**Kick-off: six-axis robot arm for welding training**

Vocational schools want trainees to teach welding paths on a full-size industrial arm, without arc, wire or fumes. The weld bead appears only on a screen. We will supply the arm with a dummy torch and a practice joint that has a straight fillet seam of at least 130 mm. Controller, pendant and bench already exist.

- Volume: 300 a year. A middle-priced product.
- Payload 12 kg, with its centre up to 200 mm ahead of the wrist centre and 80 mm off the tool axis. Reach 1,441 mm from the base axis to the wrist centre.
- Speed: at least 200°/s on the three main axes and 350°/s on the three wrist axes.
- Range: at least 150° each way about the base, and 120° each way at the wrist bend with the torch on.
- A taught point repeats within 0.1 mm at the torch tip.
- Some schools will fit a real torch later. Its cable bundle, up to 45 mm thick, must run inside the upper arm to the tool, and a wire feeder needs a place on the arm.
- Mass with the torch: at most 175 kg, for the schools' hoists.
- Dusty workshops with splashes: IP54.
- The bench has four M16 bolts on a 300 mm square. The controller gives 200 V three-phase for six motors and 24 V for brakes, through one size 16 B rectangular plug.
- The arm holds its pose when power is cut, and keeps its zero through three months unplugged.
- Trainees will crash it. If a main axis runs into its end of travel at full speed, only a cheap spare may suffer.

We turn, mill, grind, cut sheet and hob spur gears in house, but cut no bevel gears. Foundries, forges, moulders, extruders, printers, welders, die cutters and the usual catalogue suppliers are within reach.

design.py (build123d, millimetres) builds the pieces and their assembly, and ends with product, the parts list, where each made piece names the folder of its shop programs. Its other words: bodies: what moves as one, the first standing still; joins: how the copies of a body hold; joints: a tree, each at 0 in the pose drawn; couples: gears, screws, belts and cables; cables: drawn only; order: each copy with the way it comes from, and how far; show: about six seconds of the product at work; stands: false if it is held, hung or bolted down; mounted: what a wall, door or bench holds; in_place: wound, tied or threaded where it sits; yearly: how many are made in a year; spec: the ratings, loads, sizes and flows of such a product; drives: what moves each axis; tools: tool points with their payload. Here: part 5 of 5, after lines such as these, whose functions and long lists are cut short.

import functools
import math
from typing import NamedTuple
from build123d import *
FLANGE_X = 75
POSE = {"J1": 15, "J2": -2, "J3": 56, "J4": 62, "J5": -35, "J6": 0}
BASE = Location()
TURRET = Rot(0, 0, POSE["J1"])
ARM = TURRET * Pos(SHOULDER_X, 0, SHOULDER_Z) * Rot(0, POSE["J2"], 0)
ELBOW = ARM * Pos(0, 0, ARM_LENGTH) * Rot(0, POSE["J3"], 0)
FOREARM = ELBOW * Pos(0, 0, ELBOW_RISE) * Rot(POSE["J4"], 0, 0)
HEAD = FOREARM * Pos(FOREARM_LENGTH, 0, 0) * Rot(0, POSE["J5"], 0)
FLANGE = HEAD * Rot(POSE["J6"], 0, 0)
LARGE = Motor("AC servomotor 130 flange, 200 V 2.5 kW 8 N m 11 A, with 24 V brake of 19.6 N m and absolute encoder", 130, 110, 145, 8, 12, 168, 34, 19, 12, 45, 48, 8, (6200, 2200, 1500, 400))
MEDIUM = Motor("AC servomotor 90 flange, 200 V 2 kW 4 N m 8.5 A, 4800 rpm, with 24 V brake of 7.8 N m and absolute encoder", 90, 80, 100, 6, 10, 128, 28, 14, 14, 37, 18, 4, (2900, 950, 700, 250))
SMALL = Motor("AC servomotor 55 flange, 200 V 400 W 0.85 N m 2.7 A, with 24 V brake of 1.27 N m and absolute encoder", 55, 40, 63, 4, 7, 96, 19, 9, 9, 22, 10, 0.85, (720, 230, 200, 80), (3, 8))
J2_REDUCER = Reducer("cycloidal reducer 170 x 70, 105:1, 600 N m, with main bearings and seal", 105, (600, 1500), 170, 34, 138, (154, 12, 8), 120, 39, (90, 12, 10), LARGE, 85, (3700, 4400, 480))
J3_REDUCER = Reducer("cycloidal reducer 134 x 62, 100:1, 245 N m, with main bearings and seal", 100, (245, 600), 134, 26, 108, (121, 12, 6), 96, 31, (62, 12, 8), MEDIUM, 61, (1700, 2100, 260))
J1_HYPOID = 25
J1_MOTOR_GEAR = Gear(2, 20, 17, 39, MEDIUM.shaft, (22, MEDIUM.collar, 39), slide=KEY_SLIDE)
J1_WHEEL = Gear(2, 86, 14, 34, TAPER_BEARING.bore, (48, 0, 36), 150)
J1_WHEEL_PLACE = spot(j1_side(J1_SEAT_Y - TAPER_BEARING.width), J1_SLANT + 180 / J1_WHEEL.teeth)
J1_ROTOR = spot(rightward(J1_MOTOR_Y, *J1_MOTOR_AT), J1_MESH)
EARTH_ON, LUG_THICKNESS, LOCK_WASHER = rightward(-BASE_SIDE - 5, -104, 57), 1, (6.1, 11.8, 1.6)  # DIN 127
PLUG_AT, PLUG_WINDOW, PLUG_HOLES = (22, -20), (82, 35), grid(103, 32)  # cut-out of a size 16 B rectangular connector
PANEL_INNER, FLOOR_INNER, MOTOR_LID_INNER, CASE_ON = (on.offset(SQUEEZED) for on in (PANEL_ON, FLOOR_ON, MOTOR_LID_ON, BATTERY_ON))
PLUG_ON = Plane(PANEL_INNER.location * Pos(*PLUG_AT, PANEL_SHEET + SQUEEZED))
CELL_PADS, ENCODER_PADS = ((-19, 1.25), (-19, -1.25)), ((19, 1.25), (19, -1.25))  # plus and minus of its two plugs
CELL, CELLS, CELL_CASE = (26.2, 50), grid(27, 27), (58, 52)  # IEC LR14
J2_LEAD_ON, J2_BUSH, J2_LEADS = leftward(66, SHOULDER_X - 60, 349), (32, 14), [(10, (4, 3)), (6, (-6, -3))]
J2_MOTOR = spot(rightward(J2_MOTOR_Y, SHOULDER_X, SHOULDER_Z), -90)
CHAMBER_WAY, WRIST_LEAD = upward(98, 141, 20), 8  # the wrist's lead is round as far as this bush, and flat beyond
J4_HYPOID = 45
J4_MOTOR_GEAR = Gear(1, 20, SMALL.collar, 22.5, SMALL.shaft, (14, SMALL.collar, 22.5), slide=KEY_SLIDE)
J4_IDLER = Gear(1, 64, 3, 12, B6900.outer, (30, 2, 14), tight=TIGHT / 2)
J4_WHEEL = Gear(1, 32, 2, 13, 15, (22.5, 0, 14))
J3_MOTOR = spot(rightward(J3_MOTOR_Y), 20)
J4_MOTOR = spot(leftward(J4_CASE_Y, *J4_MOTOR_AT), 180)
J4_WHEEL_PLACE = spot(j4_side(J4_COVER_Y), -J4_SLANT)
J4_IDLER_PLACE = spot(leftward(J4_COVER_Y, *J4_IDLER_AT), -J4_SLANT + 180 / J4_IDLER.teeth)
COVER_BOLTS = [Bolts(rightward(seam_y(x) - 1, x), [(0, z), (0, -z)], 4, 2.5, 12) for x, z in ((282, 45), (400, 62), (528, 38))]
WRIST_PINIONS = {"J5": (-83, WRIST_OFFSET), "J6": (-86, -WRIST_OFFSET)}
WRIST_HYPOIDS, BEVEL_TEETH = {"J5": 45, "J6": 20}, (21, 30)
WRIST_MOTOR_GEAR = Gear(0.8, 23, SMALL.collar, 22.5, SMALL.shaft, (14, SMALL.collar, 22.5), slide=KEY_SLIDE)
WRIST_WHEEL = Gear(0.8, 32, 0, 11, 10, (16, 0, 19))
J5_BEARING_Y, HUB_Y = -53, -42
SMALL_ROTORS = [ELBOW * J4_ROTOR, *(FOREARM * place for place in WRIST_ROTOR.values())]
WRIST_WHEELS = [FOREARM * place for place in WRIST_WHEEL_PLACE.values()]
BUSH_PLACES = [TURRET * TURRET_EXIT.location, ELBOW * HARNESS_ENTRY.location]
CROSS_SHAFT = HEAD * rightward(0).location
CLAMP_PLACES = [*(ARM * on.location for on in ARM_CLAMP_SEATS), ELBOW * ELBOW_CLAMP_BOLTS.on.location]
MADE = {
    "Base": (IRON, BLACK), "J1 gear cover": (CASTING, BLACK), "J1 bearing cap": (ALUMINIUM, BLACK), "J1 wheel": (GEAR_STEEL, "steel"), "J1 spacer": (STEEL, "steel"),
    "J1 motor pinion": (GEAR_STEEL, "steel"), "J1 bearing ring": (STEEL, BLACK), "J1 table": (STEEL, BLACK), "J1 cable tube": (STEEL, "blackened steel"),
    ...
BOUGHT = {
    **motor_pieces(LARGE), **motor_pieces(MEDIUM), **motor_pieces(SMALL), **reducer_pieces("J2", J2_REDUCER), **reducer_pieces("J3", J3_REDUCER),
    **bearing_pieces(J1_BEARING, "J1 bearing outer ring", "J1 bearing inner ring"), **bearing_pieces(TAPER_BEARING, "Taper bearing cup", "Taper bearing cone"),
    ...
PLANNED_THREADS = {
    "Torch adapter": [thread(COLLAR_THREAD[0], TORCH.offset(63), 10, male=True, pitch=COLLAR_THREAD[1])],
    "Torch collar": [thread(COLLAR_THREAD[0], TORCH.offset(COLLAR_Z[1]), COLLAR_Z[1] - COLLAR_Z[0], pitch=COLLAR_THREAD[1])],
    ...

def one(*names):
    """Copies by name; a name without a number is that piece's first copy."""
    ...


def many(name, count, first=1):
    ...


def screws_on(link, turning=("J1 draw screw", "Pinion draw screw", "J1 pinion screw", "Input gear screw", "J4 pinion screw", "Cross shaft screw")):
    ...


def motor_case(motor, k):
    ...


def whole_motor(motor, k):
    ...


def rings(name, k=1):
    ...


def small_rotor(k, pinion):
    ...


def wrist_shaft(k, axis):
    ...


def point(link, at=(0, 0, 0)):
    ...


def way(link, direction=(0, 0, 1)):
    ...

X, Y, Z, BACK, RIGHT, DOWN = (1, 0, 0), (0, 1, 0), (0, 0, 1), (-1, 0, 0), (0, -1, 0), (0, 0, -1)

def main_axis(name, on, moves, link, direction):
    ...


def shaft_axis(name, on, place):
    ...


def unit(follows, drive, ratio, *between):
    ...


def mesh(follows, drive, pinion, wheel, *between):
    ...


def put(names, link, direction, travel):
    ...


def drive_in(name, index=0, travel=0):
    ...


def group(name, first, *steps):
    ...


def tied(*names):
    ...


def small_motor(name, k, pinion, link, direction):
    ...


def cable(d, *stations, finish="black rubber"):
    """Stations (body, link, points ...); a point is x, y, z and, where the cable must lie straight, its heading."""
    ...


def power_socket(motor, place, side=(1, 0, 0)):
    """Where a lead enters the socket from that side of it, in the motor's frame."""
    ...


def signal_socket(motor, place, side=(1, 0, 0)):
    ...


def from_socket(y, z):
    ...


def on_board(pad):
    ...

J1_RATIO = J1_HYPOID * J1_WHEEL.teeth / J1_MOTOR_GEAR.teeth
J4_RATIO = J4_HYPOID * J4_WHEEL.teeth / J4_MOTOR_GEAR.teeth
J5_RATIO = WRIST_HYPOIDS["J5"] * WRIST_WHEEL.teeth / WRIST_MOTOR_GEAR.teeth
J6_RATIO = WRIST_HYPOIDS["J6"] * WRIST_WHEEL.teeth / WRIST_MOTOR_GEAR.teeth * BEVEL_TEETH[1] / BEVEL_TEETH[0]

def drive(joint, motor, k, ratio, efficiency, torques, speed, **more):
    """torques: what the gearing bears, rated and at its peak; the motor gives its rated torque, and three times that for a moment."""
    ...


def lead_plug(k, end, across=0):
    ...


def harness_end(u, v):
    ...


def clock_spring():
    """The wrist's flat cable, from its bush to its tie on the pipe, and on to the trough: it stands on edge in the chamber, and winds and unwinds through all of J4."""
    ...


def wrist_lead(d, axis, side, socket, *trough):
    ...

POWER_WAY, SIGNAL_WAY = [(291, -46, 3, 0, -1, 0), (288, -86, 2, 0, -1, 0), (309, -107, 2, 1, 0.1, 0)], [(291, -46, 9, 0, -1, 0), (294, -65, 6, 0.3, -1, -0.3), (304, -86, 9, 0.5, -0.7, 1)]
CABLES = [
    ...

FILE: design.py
    # From the harness's end J3's leads go out through the elbow lid. J4's and the wrist's have in-line plugs right behind it, and each of their leads has a service loop,
    # so that both halves are drawn out of the window and mated in the hands; J4's go in with the motor.
    cable(7, harness_end(4, 3), ("elbow", ELBOW, (78, 15, -12, -0.5, 0.9, 1), (86, 39, 13, 0.9, 0.7, 0.7), *((109, y, 30, 0, 1, 0) for y in (76, 90)), (102, 107, 29, -1, 1, -0.1), (85, 113, 27, -1, 0, -0.1)),
          ("elbow", *power_socket(MEDIUM, ELBOW * J3_MOTOR))),
    cable(5, harness_end(4, -4), ("elbow", ELBOW, (92, 22, 30, 0.2, 0.8, 0.2), (119, 76, 36, 0, 1, 0), (119, 96, 36, 0, 1, 0)), ("elbow", *signal_socket(MEDIUM, ELBOW * J3_MOTOR))),
    cable(7, harness_end(-4, -4), ("elbow", ELBOW, (120, 15, -9, 1, 1, 0), (160, 22, -8, 0.9, -0.2, 0.4), (178, 24, 13, 0.2, 0.3, 0.9), (171, 36, 35, -1, 0.8, 0.8)), lead_plug(0, -1)),
    cable(WRIST_LEAD, harness_end(-4, 4), ("elbow", ELBOW, (119, 16, -25, 0.6, 1, 0.2), (147, 32, -8, 0.9, -0.1, 0.5), (170, 39, 15, 0.3, 0.5, 0.8), (166, 54, 36, -0.8, 0.7, 0.9)), lead_plug(1, -1)),
    cable(6, lead_plug(0, 1, 4), ("elbow", ELBOW, (84, 40, -9, -0.2, -1, -0.6), (94, 12, -15, 1, -1, 0.3), (130, 6, 21, 0.9, 0.1, 1), (148, 12, 37, 1, 0.3, 0.8)),
          ("elbow", *power_socket(SMALL, ELBOW * J4_MOTOR, (0, -1, 0)))),
    cable(5, lead_plug(0, 1, -6), ("elbow", ELBOW, (84, 31, -4, -0.3, -1, -0.4), (98, 1, -9, 0.8, -0.4, 0.1), (131, -2, 18, 0.6, 0.1, 0.5), (153, -2, 40, 0.8, 0, 0.9)),
          ("elbow", *signal_socket(SMALL, ELBOW * J4_MOTOR, (0, -1, 0)))),
    cable(WRIST_LEAD, lead_plug(1, 1), ("elbow", ELBOW, (72, 48, 44, -0.7, -1, -0.3), (73, 10, 30, 0.8, -1, -0.5), (113, -6, 29, 1, 0, 0.5), (137, 8, 66, 0.2, 0.5, 1)),
          ("elbow", ELBOW * CHAMBER_WAY.location, (0, 0, 0, 0, 0, 1), (0, 0, J2_BUSH[1], 0, 0, 1))), clock_spring(),
    wrist_lead(4, "J5", 1, signal_socket, *SIGNAL_WAY), wrist_lead(5, "J5", 1, power_socket, *POWER_WAY),
    wrist_lead(5, "J6", -1, power_socket, *POWER_WAY), wrist_lead(4, "J6", -1, signal_socket, *SIGNAL_WAY),
    # the cells, by way of the battery board, to the encoder cores at the socket
    *(cable(1.5, ("base", CASE_ON.location, (u, 0, -CELL_CASE[1], 0, 0, -1)), ("base", BASE, (-90 + u, 62, 84), (-120, -14 + u, 84)), on_board(pad), finish=colour)
      for u, pad, colour in zip((-4, 4), CELL_PADS, ("red plastic", "black plastic"))),
    *(cable(1.5, ("base", BASE, from_socket(y, -12), (-146, PLUG_AT[0] + y - 12, 116)), on_board(pad), finish=colour) for y, pad, colour in zip((-34, -30), ENCODER_PADS, ("red plastic", "black plastic"))),
    # power, signal and earth leads, as far as the bench
    *(cable(d, ("base", PLUG_ON.location, (u, 0, 88, 0, 0, 1), (u, 26, 88 + 0.45 * reach), (u, 82, 88 + 0.85 * reach), (u, 142 - d / 2, 88 + reach))) for d, u, reach in ((17, -20, 155), (11, 20, 120))),
    cable(4, ("base", EARTH_ON.location, (-25, 0, 3, -1, 0, 0), (-120, -18, 6), (-230, -46, 10), (-330, -55, 12, -1, 0, 0)), finish="#9bb02a plastic"),
]
# Taught points, J1 to J6: over, at and along the fillets on the near and the far side of the practice joint.
NEAR_SEAM = [(-34.6, 21.7, 44.9, 46.4, 55, -200), (-29.1, 27.5, 47.7, 56.1, 48.2, -230), (-27.4, 29.8, 43.5, 56.2, 48.8, -230), (-25.8, 32.3, 39, 56, 49.5, -230), (-24.4, 34.7, 34.5, 55.6, 50.3, -230), (-29.2, 29.8, 32.1, 47.8, 56.5, -200)]
FAR_SEAM = [(23.7, 35.8, 22.1, -38.7, 63.4, 200), (19.7, 39.1, 26.4, -44.3, 56.4, 230), (20.7, 36.5, 31.3, -44.7, 55, 230), (21.9, 33.9, 36.1, -44.9, 53.8, 230), (23.2, 31.4, 40.7, -45, 52.6, 230), (27.7, 27.1, 36.4, -37.9, 60.2, 200)]
OVER_JOINT = (0, 18, 26, 0, 62, 0)


def move(angles, seconds, steady=False):
    return {"move": {name: round(angle - POSE[name], 1) for name, angle in zip(POSE, angles)}, "seconds": seconds, "steady": steady}


def weld(seam, approach):
    return [move(seam[0], approach), move(seam[1], 0.35), *(move(angles, 0.45, True) for angles in seam[2:-1]), move(seam[-1], 0.3)]


product = {
    "name": "Welding training robot arm",
    "yearly": 300,
    "pieces": {**{name: {"folder": name.lower().replace(" ", "_"), "material": material, "finish": finish, **({"threads": PLANNED_THREADS[name]} if name in PLANNED_THREADS else {})}
                  for name, (material, finish) in MADE.items()}, **BOUGHT},
    "bodies": {
        "base": one("Base"),
        "J1 shaft": one("J1 hypoid pinion", "J1 key", "J1 wheel", "J1 spacer", "Taper bearing cone-1", "Taper bearing cone-2", "J1 pinion washer", "J1 pinion screw"),
        "J1 rotor": one("Motor 90 rotor-1", "J1 motor pinion", "J1 draw washer", "J1 draw screw"),
        "turret": one("Turret", "J1 bearing inner ring", "J1 ring gear", "J1 table", "J1 stop dog", "J1 cable tube", "Turret dowel", "Eye bolt", "Cable bracket-1", "J2 reducer carrier", "J2 carrier ring",
                      "J1 gear shim", "Turret O-ring", "Harness bush-1", "J2 lead bush", "Motor 130 O-ring") + many("Cable tie", 2) + motor_case(LARGE, 1) + screws_on(TURRET),
        "J2 rotor": one("Motor 130 rotor", "J2 input gear", "Input gear screw-1"),
        "arm": one("Lower arm", "J2 reducer case", "J3 reducer case", "J2 reducer O-ring", "J3 reducer O-ring", "J2 end cap", "J3 end cap", "J2 stop block", "J3 stop pin")
        + many("Stop cup", 2) + many("Cable clamp", 2) + many("Clamp tie", 4) + screws_on(ARM),
        "elbow": one("Elbow casing", "J3 reducer carrier", "J3 carrier ring", "Chamber lid", "Chamber gasket", "J4 gear case", "J4 gear cover", "J4 chamber seal", "J4 bearing outer ring", "J4 seal ring", "J4 seal",
                     "Cable clamp-3", "Harness bush-2", "Motor 90 O-ring-2", "Motor 55 O-ring-1", "Elbow lid", "Elbow lid gasket", "J3 lead bush", "Wrist lead bush", "J4 motor sleeve", "J4 idler pin", "Idler washer")
        + many("7002 outer ring", 2) + many("6900 inner ring", 2, 3) + many("Clamp tie", 2, 5) + many("Lead plug", 2) + many("Lead socket", 2) + motor_case(MEDIUM, 2) + motor_case(SMALL, 1) + screws_on(ELBOW),
        "J3 rotor": one("Motor 90 rotor-2", "J3 input gear", "Input gear screw-2"),
        "J4 shaft": one("J4 hypoid pinion", "J4 spacer", "J4 key", "J4 wheel", "J4 pinion washer", "J4 pinion screw") + many("7002 inner ring", 2) + many("J4 pinion shim", 2),
        "J4 idler": one("J4 idler") + many("6900 outer ring", 2, 3),
        "J4 rotor": small_rotor(1, "J4 motor pinion"),
        "forearm": one("Forearm", "J4 bearing inner ring", "J4 ring gear", "J4 gear shim", "J4 spindle", "Guide pipe", "Pipe seal", "Pipe tie", "Pipe sleeve", "Forearm cover", "Wrist motor bracket", "Wrist gear lid",
                       "Wrist housing", "Wrist cover", "J5 bearing outer ring", "J5 seal")
        + many("Dowel", 2, 3) + many("Bracket dowel", 2) + many("6900 outer ring", 2) + many("30202 cup", 4) + many("Wrist cup shim", 4) + many("Needle bearing", 2) + many("Pinion seal", 2)
        + many("Sealed 6900 outer ring", 2) + many("Drive shaft seal", 2) + many("Motor 55 O-ring", 2, 2) + motor_case(SMALL, 2) + motor_case(SMALL, 3) + screws_on(FOREARM),
        "J5 shaft": wrist_shaft(1, "J5"), "J5 rotor": small_rotor(2, "Wrist motor pinion-1"),
        "J6 shaft": wrist_shaft(2, "J6"), "J6 rotor": small_rotor(3, "Wrist motor pinion-2"),
        "head": one("Wrist head", "J5 bearing inner ring", "J5 hub", "J5 ring gear", "J5 gear shim", "Head dowel", "Flange O-ring", "J6 cap", "J6 seal", "J6 bearing outer ring") + many("7903 outer ring", 2) + screws_on(HEAD),
        "cross shaft": one("J6 bevel pinion", "Cross shaft spacer", "J6 ring gear", "Cross shaft washer", "Cross shaft screw") + many("7903 inner ring", 2) + many("Wrist shim", 3),
        "flange": one("Tool flange", "Tool dowel", "J6 bearing inner ring", "J6 bevel gear", "Torch adapter", "Torch collar", "Torch body", "Torch cone", "Torch neck", "Tip holder", "Torch tip", "Wire pin") + screws_on(FLANGE),
    },
    "joins": [[*one(a, b), how] for a, b, how in (
        ("J1 tube seal", "Base", "press"), ("J1 seal", "J1 bearing ring", "press"), ("J4 chamber seal", "Elbow casing", "press"), ("J4 seal", "J4 seal ring", "press"),
        ("J5 seal", "Wrist housing", "press"), ("J6 seal", "J6 cap", "press"), ("J1 cable tube", "J1 table", "press"), ("Taper bearing cone-1", "J1 hypoid pinion", "press"),
        ("Guide pipe", "J4 spindle", "glue"),
        ("Dowel-1", "Base", "press"), ("Dowel-2", "Base", "press"), ("Dowel-3", "Forearm", "press"), ("Dowel-4", "Forearm", "press"), ("Turret dowel", "J1 table", "press"),
        ("Head dowel", "Wrist head", "press"), ("Tool dowel", "Tool flange", "press"), ("J1 stop dog", "J1 table", "press"), ("J3 stop pin", "Lower arm", "press"),
        *((name, "Forearm", "press") for name in many("Pinion seal", 2) + many("Bracket dowel", 2) + one("Pipe sleeve")),
        ("Harness bush-1", "Turret", "press"), ("Harness bush-2", "Elbow casing", "press"), ("J2 lead bush", "Turret", "press"), ("J3 lead bush", "Elbow lid", "press"), ("Wrist lead bush", "Elbow casing", "press"),
        ("J2 end cap", "Lower arm", "press"), ("J3 end cap", "Lower arm", "press"), *((tie, f"Cable clamp-{k // 2 + 1}", "tie") for k, tie in enumerate(many("Clamp tie", 6))),
        ("J4 motor sleeve", "Elbow casing", "glue"), ("J4 idler pin", "J4 gear case", "press"), ("Pipe seal", "Guide pipe", "press"), ("Pipe tie", "Guide pipe", "tie"),
        *((tie, "Cable bracket-1" if k < 2 else "Cable bracket-2", "tie") for k, tie in enumerate(many("Cable tie", 6))),
        *((standoff, "Connector panel", "press") for standoff in many("Board standoff", 4)),
        *((ring, "Wrist motor bracket" if k < 2 else "J4 idler", "press") for k, ring in enumerate(many("6900 outer ring", 4))),
        *((name, "Wrist motor bracket", "press") for name in many("Sealed 6900 outer ring", 2) + many("Drive shaft seal", 2)),
        *(join for k, axis in enumerate(WRIST_PINIONS, 1) for join in (
            (f"Wheel pin-{k}", f"Drive shaft-{k}", "press"), (f"Coupling-{k}", f"Drive shaft-{k}", "clamp"), (f"Coupling-{k}", f"{axis} hypoid pinion", "clamp"), (f"Needle bearing-{k}", "Wrist housing", "press"),
            *((cone, f"{axis} hypoid pinion", "press") for cone in many("30202 cone", 2, 2 * k - 1)))),
        ("J6 bevel gear", "Tool flange", "press"), ("Torch cone", "Torch neck", "glue"), ("Tip holder", "Torch neck", "solder"), ("Wire pin", "Torch tip", "press"))],
    "joints": [
        main_axis("J1", "base", "turret", TURRET, Z), main_axis("J2", "turret", "arm", ARM, Y), main_axis("J3", "arm", "elbow", ELBOW, Y),
        main_axis("J4", "elbow", "forearm", FOREARM, X), main_axis("J5", "forearm", "head", HEAD, Y), main_axis("J6", "head", "flange", FLANGE, X),
        shaft_axis("J1 shaft", "base", J1_WHEEL_PLACE), shaft_axis("J1 rotor", "base", J1_ROTOR), shaft_axis("J2 rotor", "turret", TURRET * J2_MOTOR), shaft_axis("J3 rotor", "elbow", ELBOW * J3_MOTOR),
        shaft_axis("J4 shaft", "elbow", ELBOW * J4_WHEEL_PLACE), shaft_axis("J4 idler", "elbow", ELBOW * J4_IDLER_PLACE), shaft_axis("J4 rotor", "elbow", SMALL_ROTORS[0]),
        shaft_axis("J5 shaft", "forearm", WRIST_WHEELS[0]), shaft_axis("J5 rotor", "forearm", SMALL_ROTORS[1]),
        shaft_axis("cross shaft", "head", CROSS_SHAFT * Pos(0, 0, -HUB_Y)), shaft_axis("J6 shaft", "forearm", WRIST_WHEELS[1]), shaft_axis("J6 rotor", "forearm", SMALL_ROTORS[2]),
    ],
    "couples": [
        unit("J1 shaft", "J1", J1_HYPOID, "J1 hypoid pinion", "J1 ring gear"), mesh("J1 rotor", "J1 shaft", J1_MOTOR_GEAR, J1_WHEEL, "J1 motor pinion", "J1 wheel"),
        unit("J2 rotor", "J2", J2_REDUCER.ratio, "J2 input gear", "J2 reducer case"), unit("J3 rotor", "J3", -J3_REDUCER.ratio, "J3 input gear", "J3 reducer case"),
        unit("J4 shaft", "J4", J4_HYPOID, "J4 hypoid pinion", "J4 ring gear"), mesh("J4 idler", "J4 shaft", J4_IDLER, J4_WHEEL, "J4 idler", "J4 wheel"),
        mesh("J4 rotor", "J4 idler", J4_MOTOR_GEAR, J4_IDLER, "J4 motor pinion", "J4 idler"),
        unit("J5 shaft", "J5", WRIST_HYPOIDS["J5"], "J5 hypoid pinion", "J5 ring gear"), mesh("J5 rotor", "J5 shaft", WRIST_MOTOR_GEAR, WRIST_WHEEL, "Wrist motor pinion-1", "Wrist wheel-1"),
        unit("cross shaft", "J6", -BEVEL_TEETH[1] / BEVEL_TEETH[0], "J6 bevel pinion", "J6 bevel gear"),
        unit("J6 shaft", "cross shaft", WRIST_HYPOIDS["J6"], "J6 hypoid pinion", "J6 ring gear"),  # it also turns 20 times with J5, which the controller adds
        mesh("J6 rotor", "J6 shaft", WRIST_MOTOR_GEAR, WRIST_WHEEL, "Wrist motor pinion-2", "Wrist wheel-2"),
    ],
    "drives": [
        drive("J1", MEDIUM, 1, J1_RATIO, 0.75, (360, 900), 260), drive("J2", LARGE, 1, J2_REDUCER.ratio, 0.82, J2_REDUCER.torques, 240), drive("J3", MEDIUM, 2, J3_REDUCER.ratio, 0.8, J3_REDUCER.torques, 260),
        drive("J4", SMALL, 1, J4_RATIO, 0.65, (45, 110), 430), drive("J5", SMALL, 2, J5_RATIO, 0.65, (35, 80), 450), drive("J6", SMALL, 3, J6_RATIO, 0.65, (20, 45), 720, **{"with": "J5"}),
    ],
    "tools": [{"on": "Tool flange-1", "at": point(FLANGE, (FLANGE_X, 0, 0)), "payload_kg": 12}],
    # Rails, all from the controller through the robot plug; it holds their breaker and fuses, and its two-channel stop circuit cuts the amplifiers and the brake supply:
    #   200 V three-phase from one amplifier channel for each motor, with an earth core: J2 11 A (32 A peak, 2.5 mm2, two contacts a phase),
    #     J1 and J3 8.5 A (26 A peak, 1.5 mm2), J4 to J6 2.7 A (8 A peak, 0.5 mm2)
    #   24 V 3 A from the brake output to the six brake coils, in each motor's power lead
    #   5 V 1.5 A and a serial pair to each of the six encoders, in its signal lead
    #   6 V under 1 mA from the four cells through the battery board to the encoders, while the controller is off
    # J1's leads stay in the base; J2's rise through the J1 tube; those of J3 to J6 make up the harness on the arm and part in the elbow casing.
    "cables": CABLES,
    "order": [
        {"put": one("Base")},
        put(["J1 tube seal"], BASE, Z, 120),
        put(["Dowel-1", "Dowel-2"], BASE, RIGHT, 30), put(["Cup shim-1"], BASE, RIGHT, 70), drive_in("Blanking screw", 1, 50),
        group("J1 shaft", ["J1 hypoid pinion"], put(["Taper bearing cup-1", "Taper bearing cone-1"], BASE, RIGHT, 120), put(["J1 key"], J1_WHEEL_PLACE, X, 15), put(["J1 wheel"], BASE, RIGHT, 105), put(["J1 spacer"], BASE, RIGHT, 70)),
        put(["@J1 shaft"], BASE, RIGHT, 130),
        group("J1 motor", whole_motor(MEDIUM, 1), put(["Motor 90 O-ring-1"], BASE, RIGHT, 45), put(["J1 motor pinion"], BASE, RIGHT, 40), put(["J1 draw washer"], BASE, RIGHT, 20), drive_in("J1 draw screw")),
        put(["@J1 motor"], BASE, Y, 340), drive_in("Motor 90 screw", 0, 310),
        put(["J1 gear cover"], BASE, RIGHT, 70), drive_in("J1 cover screw", travel=50), drive_in("Grease plug", 0),
        put(["Taper bearing cup-2", "Taper bearing cone-2"], BASE, RIGHT, 40), put(["J1 pinion washer"], BASE, RIGHT, 25), drive_in("J1 pinion screw"), put(["Cup shim-2"], BASE, RIGHT, 25),
        group("J1 cap", ["J1 bearing cap"], {"put": one("J1 cap O-ring"), "from": way(BASE, Y), "travel": 15}), put(["@J1 cap"], BASE, RIGHT, 30), drive_in("J1 cap screw"),
        group("J1 ring gear", ["J1 ring gear"], put(["J1 gear shim"], BASE, Z, 20), put(rings("J1 bearing"), BASE, Z, 30)), put(["@J1 ring gear"], BASE, Z, 120), put(["J1 ring O-ring"], BASE, Z, 30),
        group("J1 ring", ["J1 bearing ring"], put(["J1 seal"], BASE, Z, 20), drive_in("Outlet plug", 0)), put(["@J1 ring"], BASE, Z, 80), drive_in("J1 ring screw"),
        put(["J1 stop block"], BASE, Z, 25), drive_in("J1 stop screw"),
        group("J1 table", ["J1 table"], put(["J1 cable tube"], BASE, DOWN, 60), put(["Turret dowel"], BASE, Z, 25), put(["J1 stop dog"], TURRET, BACK, 70)),
        put(["@J1 table"], BASE, Z, 170), drive_in("Table screw"),
        put(["Turret O-ring"], BASE, Z, 15), put(["Turret"], BASE, Z, 60), drive_in("Turret screw", travel=260), drive_in("Grease plug", 1), put(["Eye bolt"], BASE, Z, 30),
        put(["Harness bush-1"], BUSH_PLACES[0], Z, 45), put(["J2 lead bush"], TURRET, Y, 35),
        put(["Cable bracket-1"], TURRET, RIGHT, 90), drive_in("Bracket screw", travel=90),
        group("lower arm", ["Lower arm"], put(["J2 end cap"], ARM, Y, 60), put(["J3 end cap"], ARM, Y, 60), put(["J2 reducer O-ring"], ARM, Y, 15), put(["J3 reducer O-ring"], ARM, Y, 15),
              put(["J2 reducer case", "J2 reducer carrier"], ARM, Y, 60), drive_in("J2 case screw"), put(["J3 reducer case", "J3 reducer carrier"], ARM, Y, 50), drive_in("J3 case screw"),
              put(["J2 stop block"], ARM, Y, 45), drive_in("Stop screw"), put(["Stop cup-1"], ARM, Y, 40), drive_in("Cup screw", 0, 40), put(["Stop cup-2"], ARM, Y, 40), drive_in("Cup screw", 1, 40),
              put(["J3 stop pin"], ARM, Y, 75), drive_in("Outlet plug", 1), drive_in("Outlet plug", 2),
              put(["Cable clamp-1"], CLAMP_PLACES[0], Z, 30), drive_in("Clamp screw", 0), put(["Cable clamp-2"], CLAMP_PLACES[1], Z, 30), drive_in("Clamp screw", 1)),
        put(["@lower arm"], ARM, RIGHT, 160), put(["J2 carrier ring"], TURRET, Y, 110), drive_in("J2 carrier screw", travel=150),
        group("J2 motor", whole_motor(LARGE, 1), put(["Motor 130 O-ring"], TURRET, RIGHT, 55), put(["J2 input gear"], TURRET, RIGHT, 50), drive_in("Input gear screw", 0, 90)),
        put(["@J2 motor"], TURRET, Y, 220), drive_in("Motor 130 screw", travel=220),
        group("elbow casing", ["Elbow casing"], put(["J4 chamber seal"], ELBOW, BACK, 60), drive_in("Grease plug", 2), drive_in("Grease plug", 3), put(["J4 motor sleeve"], ELBOW, Y, 75),
              put(["Wrist lead bush"], ELBOW, Z, 25), put(["Harness bush-2"], BUSH_PLACES[1], Z, 45), put(["Cable clamp-3"], ELBOW, RIGHT, 90), drive_in("Clamp screw", 2)),
        put(["@elbow casing"], ELBOW, Y, 90), put(["J3 carrier ring"], ELBOW, Y, 110), drive_in("J3 carrier screw", travel=130),
        group("J3 motor", whole_motor(MEDIUM, 2), put(["Motor 90 O-ring-2"], ELBOW, RIGHT, 45), put(["J3 input gear"], ELBOW, RIGHT, 40), drive_in("Input gear screw", 1, 75)),
        put(["@J3 motor"], ELBOW, Y, 200), drive_in("Motor 90 screw", 1, 190),
        group("J4 seal ring", ["J4 seal ring"], put(["J4 seal"], ELBOW, X, 20)),
        group("forearm casting", ["Forearm"], put(["Pipe sleeve"], FOREARM, BACK, 170), put(many("Bracket dowel", 2), FOREARM, RIGHT, 90), drive_in("Outlet plug", 7)),
        group("forearm", ["J4 spindle"], put(["Guide pipe"], FOREARM, BACK, 330), put(["@forearm casting"], FOREARM, X, 180), put(["@J4 seal ring"], FOREARM, BACK, 160),
              put(rings("J4 bearing"), FOREARM, BACK, 150), put(["J4 gear shim"], FOREARM, BACK, 130), put(["J4 ring gear"], FOREARM, BACK, 130), drive_in("Forearm screw", travel=170),
              put(["Dowel-3", "Dowel-4"], FOREARM, X, 25), put(many("Pinion seal", 2), FOREARM, X, 15)),
        put(["@forearm"], FOREARM, X, 170), drive_in("J4 ring screw", travel=150), *tied("Pipe tie-1"), put(["Pipe seal"], ELBOW, BACK, 25),
        put(["Chamber gasket"], ELBOW, BACK, 20), put(["Chamber lid"], ELBOW, BACK, 20), drive_in("Chamber lid screw"),
        small_motor("J4 motor", 1, "J4 motor pinion", ELBOW, Y), group("J4 idler", ["J4 idler"], put(rings("6900", 3), ELBOW, RIGHT, 15), put(rings("6900", 4), ELBOW, Y, 15)),
        group("J4 gear case", ["J4 gear case"], put(["J4 idler pin"], ELBOW, Y, 20), put(rings("7002", 1), ELBOW, RIGHT, 20), put(["J4 pinion shim-1"], ELBOW, RIGHT, 15), put(["J4 hypoid pinion"], ELBOW, RIGHT, 70),
              put(["J4 spacer"], ELBOW, Y, 55), put(["J4 pinion shim-2"], ELBOW, Y, 35), put(rings("7002", 2), ELBOW, Y, 35), put(["J4 key"], ELBOW * J4_WHEEL_PLACE, X, 15), put(["J4 wheel"], ELBOW, Y, 25),
              put(["J4 pinion washer"], ELBOW, Y, 15), drive_in("J4 pinion screw"), put(["@J4 idler"], ELBOW, Y, 25), put(["Idler washer"], ELBOW, Y, 15), drive_in("Idler screw"),
              put(["@J4 motor"], ELBOW, RIGHT, 70), drive_in("Motor 55 screw", 0, 130)),
        put(["@J4 gear case"], ELBOW, Y, 170), put(["J4 gear cover"], ELBOW, Y, 40), drive_in("J4 case screw"), drive_in("J4 lobe screw"), drive_in("Outlet plug", 3),
        *({"put": [f"Lead plug-{k}", f"Lead socket-{k}"], "in_place": "threaded"} for k in (1, 2)),
        put(["Elbow lid gasket"], ELBOW, Y, 10), put(["Elbow lid"], ELBOW, Y, 10), drive_in("Elbow lid screw"), put(["J3 lead bush"], ELBOW, Y, 12),
        small_motor("J5 motor", 2, "Wrist motor pinion-1", FOREARM, X), small_motor("J6 motor", 3, "Wrist motor pinion-2", FOREARM, X),
        group("wrist motors", ["Wrist motor bracket"], put(["Wrist wheel-1", "Wrist wheel-2"], FOREARM, RIGHT, 50),
              *(step for k in (1, 2) for step in (put(rings("6900", k), FOREARM, X, 35), put([f"Drive shaft seal-{k}"], FOREARM, X, 25), put([f"Drive shaft-{k}"], FOREARM, X, 55),
                                                  put(rings("Sealed 6900", k), FOREARM, X, 30), put([f"Wheel pin-{k}"], WRIST_WHEELS[k - 1], X, 40), put([f"Coupling-{k}"], FOREARM, X, 20))),
              drive_in("Access plug", 1), put(["@J5 motor"], FOREARM, BACK, 35), drive_in("Motor 55 screw", 1, 130), put(["@J6 motor"], FOREARM, BACK, 35), drive_in("Motor 55 screw", 2, 130),
              put(["Wrist gear lid"], FOREARM, RIGHT, 15), drive_in("Gear lid screw"), drive_in("Outlet plug", 5), drive_in("Outlet plug", 6)),
        put(["@wrist motors"], FOREARM, RIGHT, 100), drive_in("Motor bracket screw", travel=90),
        group("J5 hub", ["J5 hub"], put(rings("7903", 1), HEAD, Y, 15), put(["Wrist shim-1"], HEAD, Y, 15), put(["J6 bevel pinion"], HEAD, Y, 70),
              put(["Cross shaft spacer"], HEAD, RIGHT, 60), put(["Wrist shim-2"], HEAD, RIGHT, 45), put(rings("7903", 2), HEAD, RIGHT, 45), put(["Wrist shim-3"], HEAD, RIGHT, 35)),
        *(group(f"{axis} pinion", [f"{axis} hypoid pinion"], put(rings("30202", k), FOREARM, BACK, 90), put(rings("30202", k + 1), FOREARM, X, 115)) for axis, k in (("J5", 1), ("J6", 3))),
        group("flange", ["Tool flange"], put(rings("J6 bearing"), FLANGE, BACK, 60), put(["J6 bevel gear"], FLANGE, BACK, 50), drive_in("Bevel set screw"), put(["Tool dowel"], FLANGE, X, 15)),
        group("J6 cap", ["J6 cap"], put(["J6 seal"], HEAD, X, 15)),
        group("head", ["Wrist head"], put(["Head dowel"], HEAD, RIGHT, 20), drive_in("Outlet plug", 4), put(["Flange O-ring"], HEAD, X, 55)),
        group("wrist", ["Wrist housing"], put(many("Needle bearing", 2), FOREARM, BACK, 110), put(["Wrist cup shim-2", "Wrist cup shim-4"], FOREARM, BACK, 40),
              put(rings("J5 bearing"), FOREARM, Y, 60), drive_in("J5 bearing screw", travel=60), put(["J5 seal"], FOREARM, Y, 40), put(["@J5 hub"], FOREARM, Y, 90),
              put(["J5 gear shim"], FOREARM, RIGHT, 60), put(["J5 ring gear"], FOREARM, RIGHT, 60), drive_in("J5 gear screw", travel=75), put(["@J5 pinion"], FOREARM, BACK, 130), put(["@J6 pinion"], FOREARM, BACK, 130),
              put(["Wrist cup shim-1", "Wrist cup shim-3"], FOREARM, BACK, 80), put(["J6 ring gear"], FOREARM, RIGHT, 50), put(["Cross shaft washer"], FOREARM, RIGHT, 25), drive_in("Cross shaft screw"), drive_in("Wrist grease plug")),
        put(["@wrist"], FOREARM, X, 80), drive_in("Wrist screw", travel=200), drive_in("Coupling screw", 0, 45), drive_in("Coupling screw", 1, 45),
        put(["@head"], HEAD, Y, 40), drive_in("Head screw", travel=100), drive_in("Head front screw", travel=110), drive_in("Access plug"),
        put(["@flange"], HEAD, X, 60), put(["@J6 cap"], HEAD, X, 25), drive_in("J6 cap screw"), put(["Wrist cover"], FOREARM, RIGHT, 25), drive_in("Wrist cover screw"),
        put(["Forearm cover"], FOREARM, RIGHT, 50), *(drive_in("Forearm cover screw", k, 60) for k in range(len(COVER_BOLTS))),
        put(["Torch adapter"], FLANGE, X, 20), drive_in("Tool screw", travel=80), put(["Torch collar"], FLANGE, X, 25), put(["Torch body"], FLANGE, X, 25),
        group("torch neck", ["Torch neck"], put(["Torch cone"], FLANGE, BACK, 70), put(["Tip holder"], FLANGE, X, 30), put(["Torch tip"], FLANGE, X, 25), put(["Wire pin"], FLANGE, X, 25)),
        put(["@torch neck"], FLANGE, X, 50), drive_in("Neck set screw"),
        group("panel", ["Connector panel"], put(many("Board standoff", 4), BASE, BACK, 20), put(["Battery board"], BASE, X, 20), drive_in("Board screw"), put(["Cable bracket-2"], BASE, X, 20), drive_in("Anchor screw", travel=80),
              put(["Socket gasket"], BASE, BACK, 10), put(["Robot socket", "Robot plug"], BASE, BACK, 30), drive_in("Socket screw", travel=100)),
        put(["Panel gasket"], BASE, BACK, 10), put(["@panel"], BASE, BACK, 80), drive_in("Panel screw"), *tied(*many("Cable tie", 6), *many("Clamp tie", 6)),
        put(["Motor lid gasket"], BASE, Y, 30), put(["Motor lid"], BASE, Y, 30), drive_in("Motor lid screw"), drive_in("Blanking screw", 0),
        put(["Battery gasket-1"], BASE, Y, 30), put(["Battery case"], BASE, Y, 80), drive_in("Battery case screw"), put(many("Cell", 4), BASE, Y, 80), put(["Contact cap"], BASE, Y, 30),
        put(["Battery gasket-2"], BASE, Y, 30), put(["Battery lid"], BASE, Y, 30), drive_in("Battery lid screw"),
        put(["Earth lug"], BASE, RIGHT, 30), put(["Earth washer"], BASE, RIGHT, 30), drive_in("Earth screw"),
        put(["Floor gasket"], BASE, DOWN, 20), put(["Floor plate"], BASE, DOWN, 20), drive_in("Floor screw"), put(["Practice joint"], BASE, Z, 50),
    ],
    "show": [*weld(NEAR_SEAM, 1), move(OVER_JOINT, 0.5), *weld(FAR_SEAM, 0.5), move(POSE.values(), 1)],
    "stands": False,
    "mounted": one("Base", "Practice joint"),  # the base is bolted to the bench; the practice joint only stands on it
    "spec": {"grams": 156000, "volts": 200, "watts": 1000, "ip": 54},
}
